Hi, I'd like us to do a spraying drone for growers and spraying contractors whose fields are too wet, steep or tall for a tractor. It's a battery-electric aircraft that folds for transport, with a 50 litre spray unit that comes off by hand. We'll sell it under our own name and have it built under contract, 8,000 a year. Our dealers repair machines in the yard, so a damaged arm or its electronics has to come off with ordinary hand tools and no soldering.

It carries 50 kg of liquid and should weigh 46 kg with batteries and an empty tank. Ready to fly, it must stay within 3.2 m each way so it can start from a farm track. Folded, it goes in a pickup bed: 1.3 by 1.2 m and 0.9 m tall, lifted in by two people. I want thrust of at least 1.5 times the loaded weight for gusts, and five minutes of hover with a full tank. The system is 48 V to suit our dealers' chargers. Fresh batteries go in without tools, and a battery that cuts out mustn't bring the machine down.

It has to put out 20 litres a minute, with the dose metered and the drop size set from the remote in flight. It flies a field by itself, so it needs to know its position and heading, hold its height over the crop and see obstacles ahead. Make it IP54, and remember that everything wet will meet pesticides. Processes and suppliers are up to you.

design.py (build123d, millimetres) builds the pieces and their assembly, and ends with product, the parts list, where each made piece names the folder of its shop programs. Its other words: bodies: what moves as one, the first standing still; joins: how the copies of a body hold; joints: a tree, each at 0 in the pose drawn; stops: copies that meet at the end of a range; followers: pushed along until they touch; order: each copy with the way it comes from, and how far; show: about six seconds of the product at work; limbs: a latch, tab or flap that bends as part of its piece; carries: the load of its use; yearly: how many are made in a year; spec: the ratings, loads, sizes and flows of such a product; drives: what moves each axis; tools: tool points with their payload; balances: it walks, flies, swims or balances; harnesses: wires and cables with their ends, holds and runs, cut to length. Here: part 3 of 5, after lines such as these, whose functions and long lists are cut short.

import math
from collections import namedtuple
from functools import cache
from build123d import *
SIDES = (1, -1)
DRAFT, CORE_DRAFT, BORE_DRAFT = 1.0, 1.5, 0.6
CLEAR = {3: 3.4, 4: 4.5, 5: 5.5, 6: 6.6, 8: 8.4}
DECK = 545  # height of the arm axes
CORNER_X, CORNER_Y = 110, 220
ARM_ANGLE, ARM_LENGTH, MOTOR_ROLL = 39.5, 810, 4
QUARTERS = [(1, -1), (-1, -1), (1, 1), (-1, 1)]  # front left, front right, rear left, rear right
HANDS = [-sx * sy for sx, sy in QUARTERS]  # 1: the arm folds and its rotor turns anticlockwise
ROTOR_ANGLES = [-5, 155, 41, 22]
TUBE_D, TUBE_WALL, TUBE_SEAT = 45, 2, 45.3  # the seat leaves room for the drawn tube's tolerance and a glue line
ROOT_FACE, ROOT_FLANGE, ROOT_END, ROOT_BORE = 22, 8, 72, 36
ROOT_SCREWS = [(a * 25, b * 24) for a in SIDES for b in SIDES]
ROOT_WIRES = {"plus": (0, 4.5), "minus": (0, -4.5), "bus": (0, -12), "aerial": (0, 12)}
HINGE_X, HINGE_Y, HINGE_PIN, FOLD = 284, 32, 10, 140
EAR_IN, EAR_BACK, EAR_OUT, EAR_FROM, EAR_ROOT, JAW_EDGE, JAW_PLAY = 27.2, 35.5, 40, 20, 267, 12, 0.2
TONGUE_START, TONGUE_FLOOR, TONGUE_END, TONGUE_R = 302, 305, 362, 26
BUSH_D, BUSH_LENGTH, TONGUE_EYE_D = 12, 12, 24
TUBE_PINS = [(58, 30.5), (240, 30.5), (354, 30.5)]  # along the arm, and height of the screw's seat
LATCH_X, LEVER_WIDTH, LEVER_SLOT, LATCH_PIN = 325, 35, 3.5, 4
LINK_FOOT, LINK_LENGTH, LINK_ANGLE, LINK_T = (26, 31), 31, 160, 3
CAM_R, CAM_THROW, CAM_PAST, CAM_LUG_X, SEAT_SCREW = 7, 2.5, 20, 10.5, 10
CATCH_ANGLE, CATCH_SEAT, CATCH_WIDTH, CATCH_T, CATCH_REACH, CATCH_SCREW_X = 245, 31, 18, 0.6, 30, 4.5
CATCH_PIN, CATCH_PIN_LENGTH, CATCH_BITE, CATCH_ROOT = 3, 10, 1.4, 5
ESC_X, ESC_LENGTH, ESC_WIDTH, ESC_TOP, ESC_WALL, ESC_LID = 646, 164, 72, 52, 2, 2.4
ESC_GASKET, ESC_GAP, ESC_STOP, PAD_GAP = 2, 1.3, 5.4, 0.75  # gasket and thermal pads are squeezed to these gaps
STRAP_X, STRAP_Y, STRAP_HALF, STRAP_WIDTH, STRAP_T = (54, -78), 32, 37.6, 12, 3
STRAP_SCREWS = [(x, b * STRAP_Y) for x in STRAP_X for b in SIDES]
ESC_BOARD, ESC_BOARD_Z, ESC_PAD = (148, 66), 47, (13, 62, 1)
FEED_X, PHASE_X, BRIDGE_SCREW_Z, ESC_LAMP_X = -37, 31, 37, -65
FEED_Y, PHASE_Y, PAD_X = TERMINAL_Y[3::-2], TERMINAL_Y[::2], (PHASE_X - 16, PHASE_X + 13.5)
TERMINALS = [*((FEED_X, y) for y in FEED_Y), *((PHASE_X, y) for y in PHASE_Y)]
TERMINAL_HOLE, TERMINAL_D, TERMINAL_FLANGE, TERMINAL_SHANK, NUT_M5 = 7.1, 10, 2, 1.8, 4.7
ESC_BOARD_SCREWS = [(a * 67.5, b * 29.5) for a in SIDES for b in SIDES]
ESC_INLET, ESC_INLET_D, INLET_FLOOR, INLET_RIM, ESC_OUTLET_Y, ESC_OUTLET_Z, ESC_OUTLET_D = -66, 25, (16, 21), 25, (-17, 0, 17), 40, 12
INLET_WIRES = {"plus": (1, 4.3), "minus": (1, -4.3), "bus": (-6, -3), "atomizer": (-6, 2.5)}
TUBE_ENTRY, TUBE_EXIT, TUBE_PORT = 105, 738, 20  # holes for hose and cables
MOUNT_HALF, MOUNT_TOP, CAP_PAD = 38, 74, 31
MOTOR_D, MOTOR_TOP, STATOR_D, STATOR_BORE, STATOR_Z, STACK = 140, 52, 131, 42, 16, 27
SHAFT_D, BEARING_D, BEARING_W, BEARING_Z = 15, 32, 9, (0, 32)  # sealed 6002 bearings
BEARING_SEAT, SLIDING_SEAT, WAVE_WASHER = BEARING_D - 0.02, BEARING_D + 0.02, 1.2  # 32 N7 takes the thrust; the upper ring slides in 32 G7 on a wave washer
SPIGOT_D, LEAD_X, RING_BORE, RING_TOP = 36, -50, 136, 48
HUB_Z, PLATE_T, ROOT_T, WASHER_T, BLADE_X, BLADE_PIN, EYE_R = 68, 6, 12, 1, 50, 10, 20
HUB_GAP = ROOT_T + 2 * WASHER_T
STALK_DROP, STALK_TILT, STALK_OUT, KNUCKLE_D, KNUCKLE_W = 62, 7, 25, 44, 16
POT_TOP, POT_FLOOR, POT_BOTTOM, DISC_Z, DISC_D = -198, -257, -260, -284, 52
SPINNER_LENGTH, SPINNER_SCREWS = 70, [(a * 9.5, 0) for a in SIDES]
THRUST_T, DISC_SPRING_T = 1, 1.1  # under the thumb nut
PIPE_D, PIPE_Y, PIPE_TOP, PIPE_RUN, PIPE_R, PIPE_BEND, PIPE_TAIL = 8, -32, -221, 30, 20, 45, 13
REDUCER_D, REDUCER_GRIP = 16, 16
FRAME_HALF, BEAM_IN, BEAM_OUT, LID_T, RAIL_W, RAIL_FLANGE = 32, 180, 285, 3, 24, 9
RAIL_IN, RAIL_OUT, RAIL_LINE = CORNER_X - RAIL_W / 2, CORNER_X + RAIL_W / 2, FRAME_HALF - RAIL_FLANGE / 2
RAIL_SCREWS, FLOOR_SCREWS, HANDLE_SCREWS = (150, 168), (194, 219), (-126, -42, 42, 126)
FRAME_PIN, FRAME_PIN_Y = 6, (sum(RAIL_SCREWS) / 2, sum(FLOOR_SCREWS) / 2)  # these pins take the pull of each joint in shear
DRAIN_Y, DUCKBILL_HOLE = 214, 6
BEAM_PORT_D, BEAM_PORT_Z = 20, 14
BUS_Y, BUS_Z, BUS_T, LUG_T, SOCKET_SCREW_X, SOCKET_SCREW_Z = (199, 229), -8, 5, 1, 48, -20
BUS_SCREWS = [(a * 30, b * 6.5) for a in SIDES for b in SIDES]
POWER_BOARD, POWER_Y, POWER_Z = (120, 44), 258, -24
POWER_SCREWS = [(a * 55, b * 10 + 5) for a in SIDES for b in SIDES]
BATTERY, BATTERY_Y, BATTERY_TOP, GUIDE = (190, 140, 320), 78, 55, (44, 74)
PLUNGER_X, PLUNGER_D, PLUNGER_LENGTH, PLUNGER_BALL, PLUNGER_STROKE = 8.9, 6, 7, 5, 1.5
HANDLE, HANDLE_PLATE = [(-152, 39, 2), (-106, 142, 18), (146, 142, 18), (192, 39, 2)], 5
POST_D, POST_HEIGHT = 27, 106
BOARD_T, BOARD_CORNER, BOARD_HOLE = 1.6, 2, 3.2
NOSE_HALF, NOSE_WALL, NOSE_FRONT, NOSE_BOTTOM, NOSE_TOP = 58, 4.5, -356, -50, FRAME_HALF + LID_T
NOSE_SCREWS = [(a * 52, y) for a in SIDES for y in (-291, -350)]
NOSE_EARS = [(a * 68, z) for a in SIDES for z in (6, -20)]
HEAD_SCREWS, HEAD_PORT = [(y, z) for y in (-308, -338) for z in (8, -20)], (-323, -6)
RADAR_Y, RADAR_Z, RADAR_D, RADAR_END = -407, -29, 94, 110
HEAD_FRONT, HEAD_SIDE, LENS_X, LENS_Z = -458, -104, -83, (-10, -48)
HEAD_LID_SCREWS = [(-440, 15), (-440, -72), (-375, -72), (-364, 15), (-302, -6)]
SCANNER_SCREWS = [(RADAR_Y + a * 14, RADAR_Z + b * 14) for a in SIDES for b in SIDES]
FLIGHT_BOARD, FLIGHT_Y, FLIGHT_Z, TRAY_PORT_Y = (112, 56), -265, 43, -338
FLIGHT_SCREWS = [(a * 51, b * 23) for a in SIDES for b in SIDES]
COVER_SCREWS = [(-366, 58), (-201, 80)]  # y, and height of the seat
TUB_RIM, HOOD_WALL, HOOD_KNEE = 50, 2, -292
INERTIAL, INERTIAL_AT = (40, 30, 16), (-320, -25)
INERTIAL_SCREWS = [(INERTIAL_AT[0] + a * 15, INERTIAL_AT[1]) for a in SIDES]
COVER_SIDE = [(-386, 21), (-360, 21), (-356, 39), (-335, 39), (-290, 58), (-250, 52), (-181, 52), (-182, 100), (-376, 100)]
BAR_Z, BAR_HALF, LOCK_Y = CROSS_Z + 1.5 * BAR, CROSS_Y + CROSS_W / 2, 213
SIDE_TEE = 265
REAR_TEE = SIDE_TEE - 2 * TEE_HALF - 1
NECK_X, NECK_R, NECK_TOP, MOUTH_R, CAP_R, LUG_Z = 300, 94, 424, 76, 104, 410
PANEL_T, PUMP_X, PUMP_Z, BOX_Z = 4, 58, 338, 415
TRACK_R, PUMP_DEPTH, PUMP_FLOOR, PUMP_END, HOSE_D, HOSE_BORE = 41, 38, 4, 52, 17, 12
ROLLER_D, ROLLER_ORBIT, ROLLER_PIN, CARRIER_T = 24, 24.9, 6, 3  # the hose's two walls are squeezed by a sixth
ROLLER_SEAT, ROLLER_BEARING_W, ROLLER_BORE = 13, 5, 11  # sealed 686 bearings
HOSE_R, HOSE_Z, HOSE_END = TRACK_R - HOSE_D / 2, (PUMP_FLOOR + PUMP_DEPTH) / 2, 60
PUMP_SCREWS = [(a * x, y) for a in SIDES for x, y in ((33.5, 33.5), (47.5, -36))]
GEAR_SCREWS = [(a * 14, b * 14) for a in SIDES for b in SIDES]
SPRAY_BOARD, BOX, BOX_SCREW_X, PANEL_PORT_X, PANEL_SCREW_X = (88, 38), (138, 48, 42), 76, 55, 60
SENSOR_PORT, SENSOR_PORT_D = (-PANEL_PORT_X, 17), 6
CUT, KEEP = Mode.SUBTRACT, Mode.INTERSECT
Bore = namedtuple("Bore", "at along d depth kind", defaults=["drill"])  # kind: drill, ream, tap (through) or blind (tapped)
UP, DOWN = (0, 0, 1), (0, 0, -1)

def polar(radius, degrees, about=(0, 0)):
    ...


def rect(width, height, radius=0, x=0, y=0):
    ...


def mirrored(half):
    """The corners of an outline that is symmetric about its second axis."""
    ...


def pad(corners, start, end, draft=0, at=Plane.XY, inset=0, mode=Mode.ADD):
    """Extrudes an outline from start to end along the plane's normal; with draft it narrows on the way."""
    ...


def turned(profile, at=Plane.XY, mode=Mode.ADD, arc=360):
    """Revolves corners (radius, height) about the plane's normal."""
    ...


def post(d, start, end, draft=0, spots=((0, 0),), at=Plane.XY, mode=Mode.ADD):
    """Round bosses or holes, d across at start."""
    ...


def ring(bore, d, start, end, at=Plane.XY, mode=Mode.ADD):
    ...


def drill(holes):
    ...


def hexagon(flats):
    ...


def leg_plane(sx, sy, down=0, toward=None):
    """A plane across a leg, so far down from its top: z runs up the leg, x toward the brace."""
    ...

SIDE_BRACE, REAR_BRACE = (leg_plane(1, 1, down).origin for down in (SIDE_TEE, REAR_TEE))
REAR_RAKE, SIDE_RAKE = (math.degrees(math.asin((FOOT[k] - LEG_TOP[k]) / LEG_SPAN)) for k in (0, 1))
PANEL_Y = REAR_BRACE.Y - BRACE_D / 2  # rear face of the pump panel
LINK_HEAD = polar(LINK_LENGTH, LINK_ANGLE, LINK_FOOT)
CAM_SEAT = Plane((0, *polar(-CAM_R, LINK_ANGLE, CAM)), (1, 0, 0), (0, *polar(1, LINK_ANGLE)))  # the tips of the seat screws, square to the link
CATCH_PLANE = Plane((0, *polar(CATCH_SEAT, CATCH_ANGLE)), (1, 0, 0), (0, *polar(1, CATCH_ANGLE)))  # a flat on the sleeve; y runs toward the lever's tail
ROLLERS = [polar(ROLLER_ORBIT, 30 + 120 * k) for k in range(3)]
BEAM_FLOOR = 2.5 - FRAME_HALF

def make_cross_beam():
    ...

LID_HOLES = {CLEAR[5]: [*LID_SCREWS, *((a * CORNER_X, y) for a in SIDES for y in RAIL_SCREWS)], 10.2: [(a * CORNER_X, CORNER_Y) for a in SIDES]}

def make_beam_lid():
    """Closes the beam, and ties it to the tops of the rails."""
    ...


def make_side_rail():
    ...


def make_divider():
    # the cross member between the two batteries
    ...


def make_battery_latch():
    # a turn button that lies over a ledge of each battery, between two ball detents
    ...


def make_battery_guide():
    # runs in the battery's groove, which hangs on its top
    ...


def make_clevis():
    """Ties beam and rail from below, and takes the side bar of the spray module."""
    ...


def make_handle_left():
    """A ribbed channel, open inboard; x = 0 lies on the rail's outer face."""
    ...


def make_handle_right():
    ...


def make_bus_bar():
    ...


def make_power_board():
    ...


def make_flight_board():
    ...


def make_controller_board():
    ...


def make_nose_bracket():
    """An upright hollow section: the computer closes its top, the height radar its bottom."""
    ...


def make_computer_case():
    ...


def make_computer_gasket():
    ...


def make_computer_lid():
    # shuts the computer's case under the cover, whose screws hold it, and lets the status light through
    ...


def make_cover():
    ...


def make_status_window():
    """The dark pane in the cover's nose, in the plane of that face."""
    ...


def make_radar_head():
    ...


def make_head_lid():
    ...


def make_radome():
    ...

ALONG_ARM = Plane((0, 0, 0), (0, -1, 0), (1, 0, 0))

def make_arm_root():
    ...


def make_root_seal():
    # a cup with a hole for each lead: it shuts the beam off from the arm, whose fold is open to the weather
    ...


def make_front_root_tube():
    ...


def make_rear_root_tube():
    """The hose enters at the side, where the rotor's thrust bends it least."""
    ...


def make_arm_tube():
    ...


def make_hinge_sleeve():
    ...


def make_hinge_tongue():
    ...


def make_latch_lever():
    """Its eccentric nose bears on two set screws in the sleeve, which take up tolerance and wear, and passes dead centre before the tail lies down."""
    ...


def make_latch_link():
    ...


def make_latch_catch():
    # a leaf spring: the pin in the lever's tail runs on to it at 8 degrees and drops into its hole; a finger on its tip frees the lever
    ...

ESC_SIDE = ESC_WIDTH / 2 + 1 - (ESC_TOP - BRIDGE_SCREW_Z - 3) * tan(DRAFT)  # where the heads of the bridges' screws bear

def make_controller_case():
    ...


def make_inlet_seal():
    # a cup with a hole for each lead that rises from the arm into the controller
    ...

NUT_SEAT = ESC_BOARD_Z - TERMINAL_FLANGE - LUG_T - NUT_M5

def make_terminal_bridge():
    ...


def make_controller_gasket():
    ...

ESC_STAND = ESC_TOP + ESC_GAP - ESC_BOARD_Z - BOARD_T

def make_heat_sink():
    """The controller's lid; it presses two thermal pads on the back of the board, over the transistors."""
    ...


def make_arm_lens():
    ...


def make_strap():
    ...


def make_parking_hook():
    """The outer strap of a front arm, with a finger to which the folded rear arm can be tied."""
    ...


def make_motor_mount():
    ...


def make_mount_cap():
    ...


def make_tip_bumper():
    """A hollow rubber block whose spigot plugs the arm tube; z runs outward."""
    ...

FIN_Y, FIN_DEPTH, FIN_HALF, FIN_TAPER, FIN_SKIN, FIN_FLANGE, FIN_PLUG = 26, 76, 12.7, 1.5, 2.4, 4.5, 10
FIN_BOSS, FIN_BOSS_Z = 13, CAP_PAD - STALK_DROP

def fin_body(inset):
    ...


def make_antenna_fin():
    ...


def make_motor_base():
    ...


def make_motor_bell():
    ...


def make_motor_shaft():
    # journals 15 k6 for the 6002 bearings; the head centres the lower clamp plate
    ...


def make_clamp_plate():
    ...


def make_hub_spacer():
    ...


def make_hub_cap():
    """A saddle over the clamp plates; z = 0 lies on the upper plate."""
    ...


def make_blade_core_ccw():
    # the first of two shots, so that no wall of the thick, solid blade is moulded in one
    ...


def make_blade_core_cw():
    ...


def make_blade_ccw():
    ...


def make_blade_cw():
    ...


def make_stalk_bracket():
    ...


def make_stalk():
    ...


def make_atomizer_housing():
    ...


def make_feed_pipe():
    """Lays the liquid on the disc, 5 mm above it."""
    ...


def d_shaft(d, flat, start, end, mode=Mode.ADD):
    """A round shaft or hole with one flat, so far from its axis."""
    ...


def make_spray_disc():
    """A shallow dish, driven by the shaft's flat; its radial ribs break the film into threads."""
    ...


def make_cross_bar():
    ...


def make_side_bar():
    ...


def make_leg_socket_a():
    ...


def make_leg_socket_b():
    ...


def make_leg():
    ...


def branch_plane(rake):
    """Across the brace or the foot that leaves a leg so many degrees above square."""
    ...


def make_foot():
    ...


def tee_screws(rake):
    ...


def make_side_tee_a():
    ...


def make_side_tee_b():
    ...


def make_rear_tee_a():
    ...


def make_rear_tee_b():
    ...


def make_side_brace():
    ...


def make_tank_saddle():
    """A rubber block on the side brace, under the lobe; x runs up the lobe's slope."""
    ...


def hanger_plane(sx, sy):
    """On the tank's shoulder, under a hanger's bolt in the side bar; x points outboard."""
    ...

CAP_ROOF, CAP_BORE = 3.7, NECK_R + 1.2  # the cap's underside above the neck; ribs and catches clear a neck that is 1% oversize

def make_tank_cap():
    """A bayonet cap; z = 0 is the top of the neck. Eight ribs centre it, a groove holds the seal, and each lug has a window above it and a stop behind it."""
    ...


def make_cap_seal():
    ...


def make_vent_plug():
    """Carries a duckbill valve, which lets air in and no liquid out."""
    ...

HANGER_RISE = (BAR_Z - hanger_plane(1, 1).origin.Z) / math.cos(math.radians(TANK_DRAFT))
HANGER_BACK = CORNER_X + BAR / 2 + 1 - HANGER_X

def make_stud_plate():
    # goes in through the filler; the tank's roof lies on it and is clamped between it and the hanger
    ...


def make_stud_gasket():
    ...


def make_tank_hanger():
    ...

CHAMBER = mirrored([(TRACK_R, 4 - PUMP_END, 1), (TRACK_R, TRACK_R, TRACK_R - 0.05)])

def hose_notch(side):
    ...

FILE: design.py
def make_pump_housing():
    """The rollers squeeze the hose against its round wall."""
    with BuildPart() as housing:
        pad(CHAMBER, PUMP_DEPTH, 0, BORE_DRAFT, inset=-4.2)
        post(10, PUMP_DEPTH, 0, BORE_DRAFT, PUMP_SCREWS)
        pad(CHAMBER, PUMP_FLOOR, PUMP_DEPTH, -BORE_DRAFT, inset=0.2, mode=CUT)
        post(CLEAR[4] - 0.2, 0, PUMP_DEPTH, -BORE_DRAFT, PUMP_SCREWS, mode=CUT)
        post(22.1, 0, PUMP_FLOOR, -DRAFT, mode=CUT)
        post(8.5, 0, PUMP_FLOOR, -DRAFT, GEAR_SCREWS, mode=CUT)
        for side in SIDES:
            pad(hose_notch(side), PUMP_END - 6, PUMP_END + 1, at=Plane.XZ, mode=CUT)
    return housing.part


def make_pump_cover():
    """Its two tongues close the notches and trap the hose."""
    with BuildPart() as cover:
        pad(CHAMBER, 0, 3, DRAFT, inset=-4.2)
        post(10, 0, 3, DRAFT, PUMP_SCREWS)
        for side in SIDES:
            pad(rect(HOSE_D - 1, 3, 0.5, side * HOSE_R, 2 - PUMP_END), 0, HOSE_Z + HOSE_D / 2 - PUMP_DEPTH - 0.3, 1.5)
        post(CLEAR[4], 0, 3, 0, PUMP_SCREWS, mode=CUT)
    return cover.part


CARRIER = [(*polar(ROLLER_ORBIT + 16, 30 + 120 * k), 8) for k in range(3)]
CARRIER_HOLES = [Bore((x, y, CARRIER_T), DOWN, ROLLER_PIN, CARRIER_T + 2, "ream") for x, y in ROLLERS]
CARRIER_BORE, CARRIER_FLAT = 10.1, 4.05


def make_roller_carrier():
    with BuildPart() as carrier:
        pad(CARRIER, 0, CARRIER_T)
        d_shaft(CARRIER_BORE, CARRIER_FLAT, 0, CARRIER_T, CUT)
        drill(CARRIER_HOLES)
    return carrier.part


ROLLER_LENGTH, ROLLER_GRIP = PUMP_DEPTH - PUMP_FLOOR - 2 * CARRIER_T - 2.4, 0.06


def make_pump_roller():
    """Runs on a ball bearing at each end."""
    half, r, seat = ROLLER_LENGTH / 2, ROLLER_D / 2, ROLLER_SEAT / 2 - ROLLER_GRIP / 2
    side = [(ROLLER_BORE / 2, half - ROLLER_BEARING_W), (seat, half - ROLLER_BEARING_W), (seat, half), (r - 0.5, half), (r, half - 0.5)]
    with BuildPart() as roller:
        turned([*side, *((u, -z) for u, z in side[::-1])])
    return roller.part


def make_spray_box():
    width, height, depth = BOX
    with BuildPart() as box:
        pad(rect(width, height, 6), 0, depth, 1.5)
        fillet(box.edges().group_by(Axis.Z)[-1], 3)
        pad(rect(2 * BOX_SCREW_X + 12, 14, 5), 0, 3, DRAFT)
        pad(rect(width, height, 6), 0, depth - 2.5, 1.5, inset=2.4, mode=CUT)
        post(CLEAR[4], 0, 3, 0, [(a * BOX_SCREW_X, 0) for a in SIDES], mode=CUT)
        post(12.2, depth - 3, depth, mode=CUT)  # for an M12 panel socket
    return box.part


# ---------------------------------------------------------------- bought parts

GROMMET_LIP = 1.8
CAP_HEAD = {3: 5.5, 4: 7, 5: 8.5, 6: 10}
BUTTON_HEAD = {3: (5.7, 1.65), 4: (7.6, 2.2), 5: (9.5, 2.75), 6: (10.5, 3.3)}


@cache
def make_cap_screw(d, length):
    with BuildPart() as screw:
        turned([(0, -length), (0.38 * d, -length), (d / 2, 0.12 * d - length), (d / 2, 0), (CAP_HEAD[d] / 2, 0),
                (CAP_HEAD[d] / 2, 0.9 * d), (CAP_HEAD[d] / 2 - 0.1 * d, d), (0, d)])
        pad(hexagon(0.8 * d), 0.45 * d, d, mode=CUT)
    return screw.part


@cache
def make_button_screw(d, length):
    head, height = BUTTON_HEAD[d]
    with BuildPart() as screw:
        turned([(0, -length), (0.38 * d, -length), (d / 2, 0.12 * d - length), (d / 2, 0), (head / 2, 0),
                (head / 2, 0.2 * height), (0.4 * head, 0.65 * height), (0.23 * head, height), (0, height)])
        pad(hexagon(0.62 * d), 0.3 * height, height, mode=CUT)
    return screw.part


@cache
def make_set_screw(d, length):
    with BuildPart() as screw:
        turned([(0, -length), (0.38 * d, -length), (d / 2, 0.12 * d - length), (d / 2, 0), (0, 0)])
        pad(hexagon(d / 2), -0.7 * d, 0, mode=CUT)
    return screw.part


@cache
def make_tapping_screw():
    with BuildPart() as screw:
        turned([(0, -9.5), (0.3, -9.5), (1.45, -7.2), (1.45, 0), (2.75, 0), (2.75, 1.4), (1.8, 2.4), (0, 2.4)])
        for size in ((2.8, 0.7), (0.7, 2.8)):
            pad(rect(*size), 1.1, 2.4, mode=CUT)
    return screw.part


def make_shoulder_screw(d, shoulder, thread, length):
    with BuildPart() as screw:
        r = d / 2 - 0.02
        turned([(0, -shoulder - length), (thread / 2, -shoulder - length), (thread / 2, -shoulder), (r - 0.3, -shoulder), (r, 0.3 - shoulder),
                (r, 0), (0.8 * d, 0), (0.8 * d, 0.7 * d, 0.8), (0, 0.7 * d)])
        pad(hexagon(d / 2), 0.3 * d, 0.7 * d, mode=CUT)
    return screw.part


def make_hex_bolt():
    with BuildPart() as bolt:
        pad(hexagon(13), 0, 5.3)
        post(8, -40, 0)
    return bolt.part


@cache
def make_nut(d, flats, height, collar=0):
    with BuildPart() as nut:
        pad(hexagon(flats), 0, height)
        if collar:
            post(0.94 * flats, height, height + collar, 20)
        post(d, 0, height + collar, mode=CUT)
    return nut.part


def make_thumb_nut():
    with BuildPart() as nut:
        turned([(4, 0), (8, 0), (8, 10.4), (16, 10.4), (16, 18.4), (4, 18.4)])
    return nut.part


@cache
def make_ring(bore, d, height):
    """Washers, spacers and bearing rings."""
    with BuildPart() as piece:
        ring(bore, d, 0, height)
    return piece.part


def ball_row(rim, play):
    """The section of a 6002's ball row, from one ring's rim."""
    low, high = BEARING_W / 2 - 1.6 - play, BEARING_W / 2 + 1.6 + play
    return [(rim, 0), (rim, low), (9.4 - play, low, 0.7 + play), (9.4 - play, high, 0.7 + play), (rim, high), (rim, BEARING_W)]


@cache
def make_bearing_inner_ring():
    with BuildPart() as inner:
        turned([(SHAFT_D / 2, 0), *ball_row(10.2, 0.1), (SHAFT_D / 2, BEARING_W)])
    return inner.part


@cache
def make_bearing_outer_ring():
    # the balls are drawn as one bead on it
    with BuildPart() as outer:
        turned([(BEARING_D / 2, 0), *ball_row(10.5, 0), (BEARING_D / 2, BEARING_W)])
    return outer.part


@cache
def make_wave_washer():
    # three waves, 3 mm high when free; drawn at its working height with the waves as steps
    with BuildPart() as washer:
        for k in range(6):
            low = k % 2 * (WAVE_WASHER - 0.7)
            turned(rect(2.4, 0.7, 0, BEARING_D / 2 - 1.4, low + 0.35), Plane.XY.rotated((0, 0, 60 * k)), arc=64)
    return washer.part


@cache
def make_disc_spring():
    """As pressed, from a free height of 1.25."""
    with BuildPart() as spring:
        turned([(8, 0), (8, 0.9), (4.1, DISC_SPRING_T), (4.1, DISC_SPRING_T - 0.9)])
    return spring.part


@cache
def make_dowel(d, length):
    # spring pins too are drawn solid, at the size of their holes
    with BuildPart() as pin:
        post(d, 0, length)
        chamfer(pin.edges().filter_by(GeomType.CIRCLE), 0.1 * d)
    return pin.part


@cache
def make_stud():
    with BuildPart() as stud:
        turned([(0, 0), (3, 0), (3, 17.4), (2.4, 18), (0, 18)])
    return stud.part


@cache
def make_terminal_bush():
    """Soldered into the board, which it spares the screw's force; z = 0 is the parts' side."""
    with BuildPart() as bush:
        ring(5.3, TERMINAL_D, -TERMINAL_FLANGE, 0)
        ring(5.3, TERMINAL_HOLE - 0.1, 0, TERMINAL_SHANK)
    return bush.part


@cache
def make_plunger():
    with BuildPart() as body:
        post(PLUNGER_D + 0.08, -PLUNGER_LENGTH, 0)  # its thin shell is oversize for a 6 H7 hole
        post(PLUNGER_BALL + 0.1, -PLUNGER_BALL - 0.05, 0, mode=CUT)
    return body.part


@cache
def make_plunger_ball():
    with BuildPart() as ball:
        with Locations((0, 0, PLUNGER_STROKE - PLUNGER_BALL / 2)):
            Sphere(PLUNGER_BALL / 2)
    return ball.part


@cache
def make_duckbill():
    """Drawn shut; it opens toward -z only."""
    r = DUCKBILL_HOLE / 2 + 0.2
    with BuildPart() as valve:
        turned([(1.8, 1.2), (4.6, 1.2), (4.6, 0), (r, 0), (r, -10), (0, -10), (0, -8), (1.8, -4.5)])
        pad(mirrored([(0.5, -10), (4, -4), (6, -4), (6, 2)]), -6, 6, at=Plane.YZ, mode=KEEP)
    return valve.part


@cache
def make_insert():
    # drawn without its knurl
    with BuildPart() as insert:
        ring(3, 4, -4, 0)
    return insert.part


def make_hinge_bush():
    with BuildPart() as bush:
        turned([(HINGE_PIN / 2 + 0.02, 1), (9, 1), (9, 0), (BUSH_D / 2, 0), (BUSH_D / 2, 1 - BUSH_LENGTH), (HINGE_PIN / 2 + 0.02, 1 - BUSH_LENGTH)])
    return bush.part


@cache
def make_grommet(bore, d, length):
    with BuildPart() as grommet:
        turned([(bore / 2, GROMMET_LIP, 0.8), (d / 2 + 2, GROMMET_LIP, 0.8), (d / 2 + 2, 0), (d / 2 + 0.2, 0), (d / 2 + 0.2, -length), (bore / 2, -length, 0.8)])
    return grommet.part


HOSE_SLANT = (0.5, 0, -1)


def make_tube_grommet(bore=TUBE_PORT - 4, through=DOWN):
    """A grommet as it lies in the wall of an arm's tube, from the tube's axis."""
    with BuildPart() as lip:
        ring(TUBE_D, TUBE_D + 2 * GROMMET_LIP, -20, 20, ALONG_ARM)
        post(TUBE_PORT + 4, 0, TUBE_D, mode=KEEP)
    with BuildPart() as grommet:
        ring(TUBE_D - 3 * TUBE_WALL, TUBE_D, -20, 20, ALONG_ARM)
        post(TUBE_PORT + 0.4, 0, TUBE_D, mode=KEEP)
        add(lip.part)
        post(bore, -15, 15, at=Plane((0, 0, TUBE_D / 2 - 1), z_dir=through), mode=CUT)
    return grommet.part


def make_stator():
    """36 wound teeth on a hub."""
    # the windings are drawn as one ring
    r = STATOR_D / 2
    with BuildPart() as stator:
        turned([(STATOR_BORE / 2, 0), (25, 0), (25, 9), (42, 9), (42, 0), (r, 0), (r, STACK), (42, STACK), (42, 14), (25, 14), (25, 24), (STATOR_BORE / 2, 24)])
        post(3, 0, STACK, 0, [polar(r, 10 * k + 5) for k in range(36)], mode=CUT)
        post(13, 0, STACK, 0, [polar(33.5, 45 * k) for k in range(8)], mode=CUT)
        turned(rect(19, STACK + 8, 3, 53, STACK / 2))
    return stator.part


def make_magnet_ring():
    """A steel yoke with 42 magnets."""
    with BuildPart() as rotor:
        ring(RING_BORE, MOTOR_D, STATOR_Z - 1, RING_TOP)
        with BuildSketch(Plane.XY.offset(STATOR_Z)):
            with PolarLocations(STATOR_D / 2 + 1.7, 42):
                Rectangle(2.4, 8)
        extrude(amount=STACK)
    return rotor.part


def make_battery():
    """From the deck; its connector overhangs toward +y, so it goes in one way round only."""
    # its two power blades and its signal tongue are drawn in one with its hard case
    width, depth, height = BATTERY
    top = BATTERY_TOP + 35
    with BuildPart() as battery:
        pad(rect(width, depth, 14), top - height, BATTERY_TOP)
        chamfer(battery.edges().group_by(Axis.Z)[0] + battery.edges().group_by(Axis.Z)[-1], 5)
        pad(rect(80, 50, 6, 0, depth / 2 + 5), 16.5, BATTERY_TOP - 6)
        pad(rect(7, 3, 0, 0, depth / 2 + 16), 5, 16.5)
        pad(mirrored([(64, BATTERY_TOP - 1), (54, top, 12)]), -11, 11, at=Plane.XZ)
        pad(mirrored([(50, BATTERY_TOP), (44, top - 11, 6)]), -11, 11, at=Plane.XZ, mode=CUT)
        pad(rect(64, 48, 6, 0, -depth / 2), FRAME_HALF - 0.2, top, mode=CUT)
        for side in SIDES:
            pad(rect(11, GUIDE[0] + 0.8, 0, side * width / 2), top - height, GUIDE[1] / 2 - 0.05, mode=CUT)
            pad(rect(20, 3, 0, side * 18, depth / 2 + 16), -5, 16.5)
            for x in range(-60, 61, 15):
                pad(rect(5, 150, 2, x, -110), side * (depth / 2 - 2), side * depth / 2, at=Plane.XZ, mode=CUT)
    return battery.part


def make_battery_socket():
    """The pack hangs on its guides and stays clear of the socket's top; the contacts float by 1 mm behind funnels."""
    with BuildPart() as socket:
        pad(rect(80, 30, 3, 0, BEAM_IN - 15), -25, 15)
        pad(rect(2 * SOCKET_SCREW_X + 14, 22, 5, 0, SOCKET_SCREW_Z + 4), 5 - BEAM_IN, -BEAM_IN, at=Plane.XZ)
        pad(rect(36, 12, 2, 0, BUS_Z - 6), -BEAM_IN, -BUS_Y[1] - 6.5, at=Plane.XZ)
        pad(rect(32, 4.6, 0, 0, sum(BUS_Y) / 2), BUS_Z, BUS_Z + BUS_T)  # the barrier between its poles keeps the bus bars from turning
        for x, width in ((-18, 21), (0, 8), (18, 21)):
            slot = rect(width, 3, 0, x, BATTERY_Y + BATTERY[1] / 2 + 16)
            pad(slot, -6.5, 15, mode=CUT)
            pad(slot, 12.5, 15, -30, mode=CUT)
        post(CLEAR[5], 5 - BEAM_IN, -BEAM_IN, 0, [(a * SOCKET_SCREW_X, SOCKET_SCREW_Z) for a in SIDES], Plane.XZ, CUT)
        post(6, BUS_Z, BUS_Z - 10, 0, [(0, y) for y in BUS_Y], mode=CUT)
    return socket.part


def make_antenna_post():
    with BuildPart() as antenna:
        turned([(0, -10), (5, -10), (5, 0), (POST_D / 2 + 1, 0), (POST_D / 2 + 1, 14), (POST_D / 2, 16), (POST_D / 2 - 0.5, POST_HEIGHT, 4), (0, POST_HEIGHT)])
        add(Plane((POST_D / 2 - 0.6, 0, 42), z_dir=(1, 0, 0)) * make_button_screw(3, 6))
    return antenna.part


FIN_CORE = 9.3


def make_radio_antenna():
    """A printed antenna under a plug that closes the fin."""
    with BuildPart() as antenna:
        add(fin_body(FIN_SKIN + 0.03))
        split(bisect_by=Plane.XY.offset(-6))
        pad(rect(44, 22, 6), 0, FIN_PLUG, 6)
        pad(rect(20, 1), -6, -64)
        post(10, -FIN_CORE, FIN_CORE, 0, [(0, FIN_BOSS_Z)], Plane.XZ)
        post(5, -FIN_CORE, FIN_CORE, 0, [(0, FIN_BOSS_Z)], Plane.XZ, CUT)
    return antenna.part


@cache
def make_sheet(width, length, thickness):
    with BuildPart() as sheet:
        pad(rect(width, length, 1), 0, thickness)
    return sheet.part


def make_height_radar():
    middle = (NOSE_FRONT - BEAM_OUT) / 2
    with BuildPart() as radar:
        pad(rect(2 * NOSE_HALF, -BEAM_OUT - NOSE_FRONT, 4, 0, middle), 0, -3)
        pad(rect(84, 58, 8, 0, middle), -3, -16, 8)
        post(CLEAR[4], 0, -3, 0, NOSE_SCREWS, mode=CUT)
    return radar.part


def make_inertial_unit():
    length, width, height = INERTIAL
    with BuildPart() as case:
        pad(rect(length, width, 3, *INERTIAL_AT), 0, -height, at=Plane.YZ)
        post(3, 0, -7, 0, INERTIAL_SCREWS, Plane.YZ, CUT)
    return case.part


def make_scanner_drive():
    with BuildPart() as drive:
        post(52, 0, 28)
        post(4, 0, 10, 0, [(y - RADAR_Y, z - RADAR_Z) for y, z in SCANNER_SCREWS], mode=CUT)
        post(10.1, 14, 28, mode=CUT)
    return drive.part


def make_scanner_array():
    with BuildPart() as array:
        turned([(0, 14.1), (5, 14.1), (5, 29), (20, 29), (20, 34), (0, 34)])
        pad(rect(12, 70, 2), 34, 156)
    return array.part


def make_lens_module(length):
    """The camera and the lamp: a sealed barrel with an M20 x 1 thread behind its bezel."""
    with BuildPart() as module:
        turned([(0, -length), (9, -length), (9, -6), (10, -6), (10, 0), (13, 0), (12.5, 3), (9, 3), (8, 1.5), (0, 2.5)])
    return module.part


def make_spinner_case():
    with BuildPart() as case:
        post(28, 0, SPINNER_LENGTH)
        post(8.1, 0, 20, mode=CUT)
        post(3, 0, 6, 0, SPINNER_SCREWS, mode=CUT)
    return case.part


SPINNER_TIP = DISC_Z + 2 - POT_FLOOR


def make_spinner_shaft():
    with BuildPart() as shaft:
        post(8, SPINNER_TIP + 7.5, 19.9)
        post(10.4, -7, -5)  # slinger
        d_shaft(8, 3, SPINNER_TIP, SPINNER_TIP + 7.5)
        post(4, SPINNER_TIP, SPINNER_TIP + 10, mode=CUT)
    return shaft.part


GEAR_MOTOR_LENGTH = 88


def make_gear_motor_case():
    with BuildPart() as case:
        turned([(0, -GEAR_MOTOR_LENGTH), (24, -GEAR_MOTOR_LENGTH, 3), (24, -38), (26, -38), (26, 0), (11, 0), (11, 6), (6.05, 6), (6.05, -20), (0, -20)])
        post(4, 0, -10, 0, GEAR_SCREWS, mode=CUT)
    return case.part

def make_gear_motor_shaft():
    with BuildPart() as shaft:
        post(12, -19.9, PANEL_T + PUMP_FLOOR + 1)
        d_shaft(10, 4, PANEL_T + PUMP_FLOOR + 1, PANEL_T + PUMP_DEPTH - 0.8)
    return shaft.part


def make_pump_hose():
    # drawn round, though each roller that bears on it squeezes it shut
    with BuildPart() as hose:
        with BuildLine():
            Line((HOSE_R, -HOSE_END), (HOSE_R, 0))
            CenterArc((0, 0), HOSE_R, 0, 180)
            Line((-HOSE_R, 0), (-HOSE_R, -HOSE_END))
        with BuildSketch(Plane((HOSE_R, -HOSE_END, 0), z_dir=(0, 1, 0))):
            Circle(HOSE_D / 2)
            Circle(HOSE_BORE / 2, mode=CUT)
        sweep()
    return hose.part


UNION_TIP, SUCTION_BORE, DELIVERY_BORE, BARB_BORE = 16, 12, 8, 7.9
PUMP_BARB = [(4.7, 0), (4.8, -16), (5.8, -16), (6.6, -12), (6.1, -12), (6.1, 0)]
COUPLING_BRANCH, COUPLING_MOUTH, COUPLING_TIP = Plane((0, 0, 11), (0, 0, 1), (1, 0, 0)), 30, 50


def make_hose_union():
    """Its barb in the pump hose lies behind the housing's notch."""
    r, bore = SUCTION_BORE / 2, BARB_BORE / 2
    with BuildPart() as union:
        turned([*PUMP_BARB, (9, 0), (9, 4), (r + 0.1, 4), (r + 0.1, UNION_TIP - 4), (r + 0.6, UNION_TIP - 4), (r, UNION_TIP), (bore, UNION_TIP), (bore, 2)])
    return union.part


def make_hose_coupling():
    """Here the delivery hose parts from the spray module; a valve in each half shuts when the plug is drawn."""
    with BuildPart() as body:
        turned([*PUMP_BARB, (8, 0), (8, 11), (4.7, 11)])
        turned([(0, -9), (9.5, -9, 3), (9.5, COUPLING_MOUTH), (0, COUPLING_MOUTH)], COUPLING_BRANCH)
        pad(rect(5, 12, 1, 10.5), COUPLING_MOUTH - 9, COUPLING_MOUTH - 1, at=COUPLING_BRANCH)  # thumb latch
        post(9.4, 0, 11, mode=CUT)
        post(12, -6, COUPLING_MOUTH, at=COUPLING_BRANCH, mode=CUT)
    return body.part


def make_coupling_plug():
    """A compression nut grips the hose."""
    with BuildPart() as plug:
        post(12, 14, COUPLING_TIP, at=COUPLING_BRANCH)
        post(15, COUPLING_MOUTH, COUPLING_MOUTH + 5, at=COUPLING_BRANCH)
        pad(hexagon(16), COUPLING_TIP - 12, COUPLING_TIP, at=COUPLING_BRANCH)
        post(DELIVERY_BORE, 14, COUPLING_TIP, at=COUPLING_BRANCH, mode=CUT)
    return plug.part


def make_ear_clamp():
    with BuildPart() as clamp:
        post(HOSE_D + 0.6, -6.8, -0.8)
        pad(rect(4, 5, 1, HOSE_D / 2 + 1.2), -6.8, -0.8)
        post(HOSE_D - 0.6, -6.8, -0.8, mode=CUT)
    return clamp.part


def make_hose_reducer():
    """Its collets grip the feed pipe and the delivery hose; z = 0 is the pipe's end."""
    r, collet = REDUCER_D / 2, PIPE_D / 2 - 0.045
    with BuildPart() as reducer:
        turned([(collet, 0), (collet, -REDUCER_GRIP), (r - 1, -REDUCER_GRIP, 1), (r - 1, 0), (r, 2), (r, REDUCER_GRIP + 4, 1), (3.5, REDUCER_GRIP + 4), (3.5, 0)])
    return reducer.part


def make_strainer():
    with BuildPart() as basket:
        turned([(0, -70), (60, -70, 10), (MOUTH_R - 0.5, 0), (MOUTH_R + 4, 0), (MOUTH_R + 4, CAP_ROOF - 0.6), (MOUTH_R - 1.2, CAP_ROOF - 0.6), (59.2, -69, 9), (0, -69)])
    return basket.part


FILTER_TIP = 22


def make_suction_filter():
    """Pushed into a grommet from outside."""
    # drawn without the mesh over its windows
    r, bore = SUCTION_BORE / 2, BARB_BORE / 2
    with BuildPart() as thimble:
        turned([(0, -56), (8, -56, 3), (8, -9), (9, -5), (8.6, -4.5), (8.6, GROMMET_LIP), (12, GROMMET_LIP), (12, 6), (r + 0.1, 6), (r + 0.1, FILTER_TIP - 4),
                (r + 0.6, FILTER_TIP - 4), (r, FILTER_TIP), (bore, FILTER_TIP), (bore, 4), (6.5, 0), (6.5, -54.5), (0, -54.5)])
        for across in (Plane.XZ, Plane.YZ):
            pad(rect(8, 42, 2, 0, -31), -10, 10, at=across, mode=CUT)
    return thimble.part


def make_air_valve():
    """Lets the air out of a high place of the tank; its float shuts it when the liquid arrives."""
    with BuildPart() as valve:
        turned([(0, -14), (8, -14, 2), (8, -9), (9, -5), (8.6, -4.5), (8.6, GROMMET_LIP), (11, GROMMET_LIP), (11, 6, 2), (0, 6)])
    return valve.part


def make_drain_plug():
    with BuildPart() as plug:
        turned([(0, -8), (8, -8), (9, -5), (8.6, -4.5), (8.6, GROMMET_LIP), (12, GROMMET_LIP), (12, 5, 1), (0, 5)])
        pad(rect(20, 4, 1.5), 5, 12)
    return plug.part


def make_level_sensor():
    with BuildPart() as sensor:
        pad(rect(58, 36, 8), GROMMET_LIP, 18, 4)
        post(30, 18, 32, 5, [(-8, 0)])
        turned([(0, GROMMET_LIP), (8.5, GROMMET_LIP), (8.5, -10), (5, -12), (5, -300), (0, -300)])
    return sensor.part


def make_rivet_nut(d, length):
    # drawn without the bulge that setting raises behind the wall
    with BuildPart() as nut:
        turned([(d / 2, 1), (d + 0.5, 1), (d + 0.5, 0), (0.75 * d, 0), (0.75 * d, -length), (0, -length), (0, 2 - length), (d / 2, 2 - length)])
    return nut.part


CLIP_Z = -31.2


def make_lock_pin():
    with BuildPart() as pin:
        turned([(0, -37), (3.2, -37), (4, -35), (4, 0), (6, 0), (6, 7), (10, 9), (10, 14, 1.5), (0, 14)])
        post(1.8, -5, 5, 0, [(0, CLIP_Z)], Plane.YZ, CUT)
    return pin.part


def make_spring_cotter():
    with BuildPart() as cotter:
        with BuildLine():
            FilletPolyline((12, 0), (-19, 0), (-19, 8), (-11, 8), (-5.6, 1.5), (-2.2, 4.8), (2.2, 4.8), (5.6, 1.5), (10, 6), radius=2.5)
        with BuildSketch(Plane.YZ.offset(12)):
            Circle(0.8)
        sweep()
    return cotter.part


def make_panel_socket():
    with BuildPart() as socket:
        pad(hexagon(17), 0, 4)
        post(12, -10, 14)
    return socket.part


# ---------------------------------------------------------------- places

FLIP = Rot(180, 0, 0)
OUT, BACK, LEFT, RIGHT = (1, 0, 0), (-1, 0, 0), (0, 1, 0), (0, -1, 0)  # in a piece's own frame


def facing(spot, way):
    """Where a screw stands whose head looks that way."""
    return Plane(spot, z_dir=way).location


def point(place, *spot):
    return [round(v, 3) for v in (place * Pos(*spot)).position]


def way(place, direction):
    return [round(v, 6) for v in (place * Pos(direction)).position - place.position]


DECK_AT = Pos(0, 0, DECK)
ENDS = [DECK_AT * Rot(0, 0, 180), DECK_AT]  # front, rear
RAILS = [DECK_AT * Rot(0, 0, turn) * Pos(CORNER_X, 0, 0) for turn in (0, 180)]
CLEVISES = [end * Pos(a * CORNER_X, 0, -FRAME_HALF) for end in ENDS for a in SIDES]
LOCKS = [at * Plane((a * 15, LOCK_Y, BAR_Z - DECK + FRAME_HALF), (0, a, 0), (a, 0, 0)).location for at, a in zip(CLEVISES, 2 * SIDES)]
GUIDES = [rail * Plane((-RAIL_W / 2, a * BATTERY_Y, 0), RIGHT, BACK).location for rail in RAILS for a in SIDES]
BARS = [end * Pos(0, y, BUS_Z) for end in ENDS for y in BUS_Y]
BEAM_PORTS = [end * facing((0, BEAM_OUT, BEAM_PORT_Z), LEFT) for end in ENDS]
POWER_BOARDS = [end * Pos(0, POWER_Y, POWER_Z) for end in ENDS]
PLUNGERS = [DECK_AT * Pos(a * PLUNGER_X, 0, FRAME_HALF) for a in SIDES]
FLIGHT_AT = DECK_AT * Pos(0, FLIGHT_Y, FLIGHT_Z) * Rot(0, 0, -90)
RADAR_AT = DECK_AT * Plane((-NOSE_HALF, RADAR_Y, RADAR_Z), LEFT, OUT).location
LENSES = [DECK_AT * facing((LENS_X, HEAD_FRONT, z), RIGHT) for z in LENS_Z]
NOSE_SLOPE = Vector(0, *COVER_SIDE[-1]) - Vector(0, *COVER_SIDE[0])
WINDOW_AT = DECK_AT * Plane(Vector(0, *COVER_SIDE[0]) + NOSE_SLOPE * (20 / NOSE_SLOPE.Z), OUT, Vector(OUT).cross(NOSE_SLOPE)).location

HEADINGS = [sy * (90 - sx * (90 - ARM_ANGLE)) for sx, sy in QUARTERS]
HALF_TURNS = [90 - 90 * hand for hand in HANDS]
ARMS = [Pos(sx * CORNER_X, sy * CORNER_Y, DECK) * Rot(0, 0, heading) for (sx, sy), heading in zip(QUARTERS, HEADINGS)]
FORKS = [arm * Rot(turn, 0, 0) for arm, turn in zip(ARMS, HALF_TURNS)]
TUBE_PORTS = [*(arm * Pos(TUBE_EXIT, 0, 0) * FLIP for arm in ARMS), *(fork * Pos(TUBE_ENTRY, 0, 0) * Rot(90, 0, 0) for fork in FORKS[2:])]
ROOT_SEALS = [arm * Plane.YZ.offset(ROOT_FACE).location for arm in ARMS]
HINGES = [arm * Pos(HINGE_X, hand * HINGE_Y, 0) for arm, hand in zip(ARMS, HANDS)]
LATCHES = [arm * Pos(LATCH_X, 0, 0) * Rot(0, 0, turn) for arm, turn in zip(ARMS, HALF_TURNS)]
CATCHES = [latch * CATCH_PLANE.location for latch in LATCHES]
ESCS = [arm * Pos(ESC_X, 0, 0) for arm in ARMS]
SINKS = [esc * Pos(0, 0, ESC_TOP + ESC_GAP) for esc in ESCS]
ESC_BOARDS = [sink * Pos(0, 0, -ESC_STAND) * FLIP for sink in SINKS]
ESC_OUTLETS = [esc * facing((ESC_LENGTH / 2 + 0.8, y, ESC_OUTLET_Z), OUT) for esc in ESCS for y in ESC_OUTLET_Y]
MOUNTS = [arm * Pos(ARM_LENGTH, 0, 0) * Rot(hand * MOTOR_ROLL, 0, 0) for arm, hand in zip(ARMS, HANDS)]
MOUNT_CAPS = [mount * Rot(0, 0, turn) for mount, turn in zip(MOUNTS, HALF_TURNS)]
MOTORS = [mount * Pos(0, 0, MOUNT_TOP) for mount in MOUNTS]
ROTORS = [motor * Rot(0, 0, angle - heading) for motor, angle, heading in zip(MOTORS, ROTOR_ANGLES, HEADINGS)]
BLADES = [rotor * Rot(0, 0, turn) * Pos(BLADE_X, 0, HUB_Z + PLATE_T + HUB_GAP / 2) for rotor in ROTORS for turn in (0, 180)]
FINS = [at * Pos(0, FIN_Y, -CAP_PAD) for at in MOUNT_CAPS[:2]]
BRACKETS = [at * Pos(0, 0, -STALK_DROP) for at in MOUNT_CAPS[2:]]
STALKS = [MOUNTS[k] * Pos(0, 0, -STALK_DROP) * Rot(0, -STALK_TILT, 0) * Rot(0, 0, HALF_TURNS[k]) for k in (2, 3)]

LEGS = [leg_plane(*quarter).location for quarter in QUARTERS]
SIDE_TEES = [leg * Pos(0, 0, -SIDE_TEE) for leg in LEGS]
REAR_TEES = [leg_plane(a, 1, REAR_TEE, (-a, 0, 0)).location for a in SIDES]
TEE_BOLTS = [[at * facing((x, 0, z), LEFT) for x, z in tee_screws(rake)] for places, rake in ((SIDE_TEES, SIDE_RAKE), (REAR_TEES, REAR_RAKE)) for at in places]
SIDE_BRACES = [tee * branch_plane(SIDE_RAKE).offset(SIDE_BRACE.Y).location for tee in SIDE_TEES[2:]]
HANGERS = [hanger_plane(*quarter).location for quarter in QUARTERS]
HANGER_NUTS = [at * facing((HANGER_BACK - 1, 0, HANGER_RISE), OUT) for at in HANGERS]
NECKS = [Pos(a * NECK_X, 0, NECK_TOP) for a in SIDES]
PANEL_AT = Plane((0, PANEL_Y, 0), BACK, LEFT).location
PUMPS = [PANEL_AT * Pos(-a * PUMP_X, PUMP_Z) for a in SIDES]
PUMP_INLETS, PUMP_OUTLETS = ([pump * Plane((inward * a * HOSE_R, -HOSE_END, HOSE_Z), UP, RIGHT).location for pump, a in zip(PUMPS, SIDES)] for inward in SIDES)
ROLLER_BEARINGS = [pump * Pos(x, y, HOSE_Z + z) for pump in PUMPS for x, y in ROLLERS for z in (-ROLLER_LENGTH / 2, ROLLER_LENGTH / 2 - ROLLER_BEARING_W)]
BOX_AT = PANEL_AT * Pos(0, BOX_Z)
PUMP_ENTRIES = [BOX_AT * facing((-a * PANEL_PORT_X, 0, -PANEL_T), DOWN) for a in SIDES]
SENSOR_ENTRY = BOX_AT * facing((*SENSOR_PORT, -PANEL_T), DOWN)
CARRIER_Z = (PUMP_FLOOR + 1, PUMP_DEPTH - 1 - CARRIER_T)
BOARD_SPACER, PANEL_SPACER = 4, PANEL_Y - PANEL_T - BAR_HALF - 1

if __name__ == "__main__":
    beam, lid, rail, clevis, guide, bus_bar = make_cross_beam(), make_beam_lid(), make_side_rail(), make_clevis(), make_battery_guide(), make_bus_bar()
    battery, battery_socket, power_board, antenna_post = make_battery(), make_battery_socket(), make_power_board(), make_antenna_post()
    arm_root, sleeve, tongue, tube_grommet = make_arm_root(), make_hinge_sleeve(), make_hinge_tongue(), make_tube_grommet()
    front_root_tube, rear_root_tube, arm_tube = make_front_root_tube(), make_rear_root_tube(), make_arm_tube()
    hinge_pin, hinge_bush, lever, link = make_shoulder_screw(HINGE_PIN, 2 * EAR_OUT, 8, 13), make_hinge_bush(), make_latch_lever(), make_latch_link()
    link_pin, lever_pin, roller_pin = make_dowel(LATCH_PIN, 16), make_dowel(LATCH_PIN, LEVER_WIDTH), make_dowel(ROLLER_PIN, 32)
    esc_case, esc_gasket, heat_sink, esc_board = make_controller_case(), make_controller_gasket(), make_heat_sink(), make_controller_board()
    thermal_pad, arm_lens, strap, parking_hook, inlet_seal = make_sheet(*ESC_PAD), make_arm_lens(), make_strap(), make_parking_hook(), make_inlet_seal()
    motor_mount, mount_cap, bumper, fin, fin_antenna = make_motor_mount(), make_mount_cap(), make_tip_bumper(), make_antenna_fin(), make_radio_antenna()
    base, bell, shaft, stator, magnet_ring = make_motor_base(), make_motor_bell(), make_motor_shaft(), make_stator(), make_magnet_ring()
    clamp_plate, hub_spacer, hub_cap, blade_bolt = make_clamp_plate(), make_hub_spacer(), make_hub_cap(), make_shoulder_screw(BLADE_PIN, 25, 8, 13)
    blade_ccw, blade_cw, core_ccw, core_cw = make_blade_ccw(), make_blade_cw(), make_blade_core_ccw(), make_blade_core_cw()
    stalk_bracket, stalk, atomizer, feed_pipe, disc = make_stalk_bracket(), make_stalk(), make_atomizer_housing(), make_feed_pipe(), make_spray_disc()
    spinner_case, spinner_shaft, stalk_bolt, thumb_nut = make_spinner_case(), make_spinner_shaft(), make_hex_bolt(), make_thumb_nut()
    cross_bar, side_bar, socket_a, socket_b, leg, foot = make_cross_bar(), make_side_bar(), make_leg_socket_a(), make_leg_socket_b(), make_leg(), make_foot()
    side_tee_a, side_tee_b, rear_tee_a, rear_tee_b = make_side_tee_a(), make_side_tee_b(), make_rear_tee_a(), make_rear_tee_b()
    side_brace, saddle, hanger, lock_pin, cotter = make_side_brace(), make_tank_saddle(), make_tank_hanger(), make_lock_pin(), make_spring_cotter()
    tank_cap, cap_seal, vent_plug, strainer, rivet_nut = make_tank_cap(), make_cap_seal(), make_vent_plug(), make_strainer(), make_rivet_nut(6, 16)
    pump_housing, pump_cover, carrier, roller, pump_hose = make_pump_housing(), make_pump_cover(), make_roller_carrier(), make_pump_roller(), make_pump_hose()
    gear_case, gear_shaft, suction_filter, air_valve = make_gear_motor_case(), make_gear_motor_shaft(), make_suction_filter(), make_air_valve()
    root_seal, catch, bridge, stud_plate, stud_gasket = make_root_seal(), make_latch_catch(), make_terminal_bridge(), make_stud_plate(), make_stud_gasket()
    hose_grommet, reducer, ear_clamp = make_tube_grommet(DELIVERY_BORE + 1.8, HOSE_SLANT), make_hose_reducer(), make_ear_clamp()
    union, coupling, coupling_plug = make_hose_union(), make_hose_coupling(), make_coupling_plug()
    cap, button = make_cap_screw, make_button_screw

    assembly = Compound(children=[
        *[at * rail for at in RAILS],  # Side rail
        DECK_AT * make_divider(),  # Divider-1
        *[at * facing((RAIL_W / 2, 0, b * RAIL_LINE), OUT) * cap(4, 35) for at in RAILS for b in SIDES],  # Divider screw
        *[at * guide for at in GUIDES],  # Battery guide
        *[at * Pos(0, b * RAIL_LINE, 3) * button(4, 12) for at in GUIDES for b in SIDES],  # Guide screw
        *[at * beam for at in ENDS],  # Cross beam
        *[at * Pos(0, DRAIN_Y, BEAM_FLOOR) * make_duckbill() for at in ENDS],  # Beam drain
        *[at * battery_socket for at in ENDS],  # Battery socket
        *[at * facing((a * SOCKET_SCREW_X, BEAM_IN - 5, SOCKET_SCREW_Z), RIGHT) * cap(5, 16) for at in ENDS for a in SIDES],  # Socket screw
        *[at * bus_bar for at in BARS],  # Bus bar
        *[at * Pos(0, 0, BUS_T) * cap(6, 14) for at in BARS],  # Terminal screw
        *[at * Pos(x, y, BUS_T + LUG_T) * cap(5, 6) for at in BARS for x, y in BUS_SCREWS],  # Lug screw
        *[at * power_board for at in POWER_BOARDS],  # Power board
        *[at * Pos(x, y, BOARD_T) * button(3, 6) for at in POWER_BOARDS for x, y in POWER_SCREWS],  # Power board screw
        BEAM_PORTS[0] * make_grommet(16.5, BEAM_PORT_D, 4),  # Nose grommet-1
        BEAM_PORTS[1] * make_grommet(5, BEAM_PORT_D, 4),  # Tail grommet-1
        *[DECK_AT * facing((x, BEAM_OUT, z), LEFT) * button(5, 10) for x, z in NOSE_EARS],  # Blanking screw
        *[at * clevis for at in CLEVISES],  # Clevis
        *[at * facing((0, y, -5), DOWN) * cap(5, 12) for at in CLEVISES for y in RAIL_SCREWS + FLOOR_SCREWS],  # Clevis screw
        *[at * Pos(0, y, -5) * make_dowel(FRAME_PIN, 14) for at in CLEVISES for y in FRAME_PIN_Y],  # Frame pin
        *[at * Pos(0, 0, FRAME_HALF) * lid for at in ENDS],  # Beam lid
        *[at * Pos(x, y, NOSE_TOP) * button(5, 12) for at in ENDS for x, y in LID_HOLES[CLEAR[5]]],  # Lid screw
        *[at * Pos(0, 0, NOSE_TOP) * antenna_post for at in ARMS[:2]],  # Satellite antenna
        *[at * Pos(0, 0, NOSE_TOP) * antenna_post for at in ARMS[2:]],  # Cellular antenna
        *[at * Pos(0, 0, FRAME_HALF) * FLIP * Rot(0, 0, 30) * make_nut(10, 16, 5) for at in ARMS],  # Antenna nut
        DECK_AT * Pos(RAIL_OUT, 0, 0) * make_handle_left(),  # Left handle-1
        DECK_AT * Pos(-RAIL_OUT, 0, 0) * make_handle_right(),  # Right handle-1
        *[at * facing((RAIL_W / 2 + HANDLE_PLATE, y, RAIL_LINE), OUT) * button(4, 12) for at in RAILS for y in HANDLE_SCREWS],  # Handle screw
        *[at * Pos(0, BATTERY_Y, 0) * battery for at in ENDS],  # Battery
        *[at * make_plunger() for at in PLUNGERS],  # Detent
        *[at * make_plunger_ball() for at in PLUNGERS],  # Detent ball
        DECK_AT * Pos(0, 0, FRAME_HALF) * make_battery_latch(),  # Battery latch-1
        DECK_AT * Pos(0, 0, FRAME_HALF + 4) * make_ring(6.4, 12, 1.6),  # Latch washer-1
        DECK_AT * Pos(0, 0, FRAME_HALF + 5.6) * make_ring(6, 10, 3),  # Rubber washer-1
        DECK_AT * Pos(0, 0, FRAME_HALF + 8) * make_shoulder_screw(6, 8, 5, 7),  # Latch screw-1

        DECK_AT * make_nose_bracket(),  # Nose bracket-1
        *[DECK_AT * facing((x, -BEAM_OUT - 4, z), RIGHT) * cap(5, 16) for x, z in NOSE_EARS],  # Nose screw
        DECK_AT * Pos(NOSE_HALF - NOSE_WALL, 0, 0) * make_inertial_unit(),  # Inertial unit-1
        *[DECK_AT * facing((NOSE_HALF, y, z), OUT) * button(3, 10) for y, z in INERTIAL_SCREWS],  # Inertial unit screw
        DECK_AT * make_computer_case(),  # Computer case-1
        *[DECK_AT * Pos(x, y, NOSE_TOP + 3) * button(4, 12) for x, y in NOSE_SCREWS],  # Case screw
        FLIGHT_AT * make_flight_board(),  # Flight board-1
        *[FLIGHT_AT * Pos(x, y, BOARD_T) * button(3, 6) for x, y in FLIGHT_SCREWS],  # Flight board screw
        DECK_AT * Pos(0, 0, TUB_RIM) * make_computer_gasket(),  # Computer gasket-1
        DECK_AT * make_computer_lid(),  # Computer lid-1
        DECK_AT * make_cover(),  # Cover-1
        WINDOW_AT * make_status_window(),  # Status window-1
        *[DECK_AT * Pos(0, y, z + 2.4) * button(4, 12) for y, z in COVER_SCREWS],  # Cover screw
        DECK_AT * Pos(0, 0, NOSE_BOTTOM) * make_height_radar(),  # Height radar-1
        *[DECK_AT * facing((x, y, NOSE_BOTTOM - 3), DOWN) * button(4, 12) for x, y in NOSE_SCREWS],  # Height radar screw
        DECK_AT * make_radar_head(),  # Radar head-1
        *[DECK_AT * facing((-NOSE_HALF - 3, y, z), BACK) * button(4, 8) for y, z in HEAD_SCREWS],  # Head screw
        RADAR_AT * make_scanner_drive(),  # Scanner drive-1
        RADAR_AT * make_scanner_array(),  # Scanner array-1
        *[DECK_AT * facing((-NOSE_HALF - 3, y, z), BACK) * button(4, 12) for y, z in SCANNER_SCREWS],  # Scanner screw
        RADAR_AT * make_radome(),  # Radome-1
        *[RADAR_AT * facing((0, b * (RADAR_D / 2 - 0.05), 7), (0, b, 0)) * button(3, 6) for b in SIDES],  # Radome screw
        LENSES[0] * make_lens_module(16),  # Lamp-1
        LENSES[1] * make_lens_module(24),  # Camera-1
        DECK_AT * Pos(HEAD_SIDE, 0, 0) * make_head_lid(),  # Head lid-1
        *[DECK_AT * facing((HEAD_SIDE - 2, y, z), BACK) * button(3, 8) for y, z in HEAD_LID_SCREWS],  # Head lid screw

        *[at * arm_root for at in ARMS],  # Arm root
        *[at * facing((ROOT_FACE + ROOT_FLANGE - 1, y, z), OUT) * cap(6, 16) for at in ARMS for y, z in ROOT_SCREWS],  # Root screw
        *[at * root_seal for at in ROOT_SEALS],  # Root seal
        *[at * Pos(*ROOT_WIRES["aerial"], 0) * make_dowel(1.6, 10) for at in ROOT_SEALS[2:]],  # Root seal plug
        *[at * front_root_tube for at in FORKS[:2]],  # Front root tube
        *[at * rear_root_tube for at in FORKS[2:]],  # Rear root tube
        *[at * sleeve for at in FORKS],  # Hinge sleeve
        *[at * tongue for at in FORKS],  # Hinge tongue
        *[at * arm_tube for at in ARMS],  # Arm tube
        *[at * tube_grommet for at in TUBE_PORTS[:4]],  # Tube grommet
        *[at * hose_grommet for at in TUBE_PORTS[4:]],  # Hose grommet
        *[at * facing((x, 0, b * seat), (0, 0, b)) * button(5, 10) for at in ARMS for x, seat in TUBE_PINS for b in SIDES],  # Tube screw
        *[at * facing((0, 0, b * TONGUE_R), (0, 0, b)) * hinge_bush for at in HINGES for b in SIDES],  # Hinge bush
        *[at * Pos(0, 0, EAR_OUT) * hinge_pin for at in HINGES],  # Hinge pin
        *[at * Pos(0, 0, -EAR_OUT) * FLIP * make_nut(8, 13, 6.8, 2.4) for at in HINGES],  # Hinge nut
        *[at * Plane.YZ.location * Pos(*LINK_FOOT, -LINK_T / 2) * Rot(0, 0, LINK_ANGLE) * link for at in LATCHES],  # Latch link
        *[at * facing((-8, *LINK_FOOT), OUT) * link_pin for at in LATCHES],  # Link pin
        *[at * CAM_SEAT.location * Pos(a * CAM_LUG_X, 0, -SEAT_SCREW) * FLIP * make_set_screw(5, SEAT_SCREW) for at in LATCHES for a in SIDES],  # Seat screw
        *[at * lever for at in LATCHES],  # Latch lever
        *[at * facing((-LEVER_WIDTH / 2, *LINK_HEAD), OUT) * lever_pin for at in LATCHES],  # Lever pin
        *[at * Pos(0, CATCH_REACH, CATCH_BITE - CATCH_PIN_LENGTH) * make_dowel(CATCH_PIN, CATCH_PIN_LENGTH) for at in CATCHES],  # Catch pin
        *[at * catch for at in CATCHES],  # Latch catch
        *[at * Pos(a * CATCH_SCREW_X, 0, CATCH_T) * button(3, 5) for at in CATCHES for a in SIDES],  # Catch screw

        *[at * esc_case for at in ESCS],  # Controller case
        *[at * Pos(x, 0, 0) * strap for x, places in ((STRAP_X[1], ESCS), (STRAP_X[0], ESCS[2:])) for at in places],  # Strap
        *[at * Pos(STRAP_X[0], 0, 0) * Rot(0, 0, turn) * parking_hook for at, turn in zip(ESCS[:2], HALF_TURNS)],  # Parking hook
        *[at * facing((x, y, -5), DOWN) * button(4, 16) for at in ESCS for x, y in STRAP_SCREWS],  # Strap screw
        *[at * Pos(ESC_INLET, 0, 0) * inlet_seal for at in ESCS],  # Inlet seal
        *[at * Pos(ESC_INLET, 0, INLET_FLOOR[0]) * Pos(*INLET_WIRES["atomizer"]) * make_dowel(4.4, 10) for at in ESCS[:2]],  # Inlet seal plug
        *[at * Pos(x, 0, 0) * bridge for at in ESCS for x in (FEED_X, PHASE_X)],  # Terminal bridge
        *[at * facing((x, b * ESC_SIDE, BRIDGE_SCREW_Z), (0, b, 0)) * make_tapping_screw() for at in ESCS for x in (FEED_X, PHASE_X) for b in SIDES],  # Bridge screw
        *[at * Pos(x, y, NUT_SEAT) * Rot(0, 0, 90) * make_nut(5, 8, NUT_M5) for at in ESCS for x, y in TERMINALS],  # Lug nut
        *[at * make_grommet(8.7, ESC_OUTLET_D, 3) for at in ESC_OUTLETS],  # Phase grommet
        *[at * Pos(0, 0, ESC_TOP) * esc_gasket for at in ESCS],  # Controller gasket
        *[at * heat_sink for at in SINKS],  # Heat sink
        *[at * Pos(x, 0, -ESC_STAND) * thermal_pad for at in SINKS for x in PAD_X],  # Thermal pad
        *[at * esc_board for at in ESC_BOARDS],  # Controller board
        *[at * Pos(x, y, ESC_BOARD_Z + BOARD_T) * button(3, 6) for at in ESCS for x, y in ESC_BOARD_SCREWS],  # Controller board screw
        *[at * Pos(x, y, ESC_BOARD_Z) * make_terminal_bush() for at in ESCS for x, y in TERMINALS],  # Terminal bush
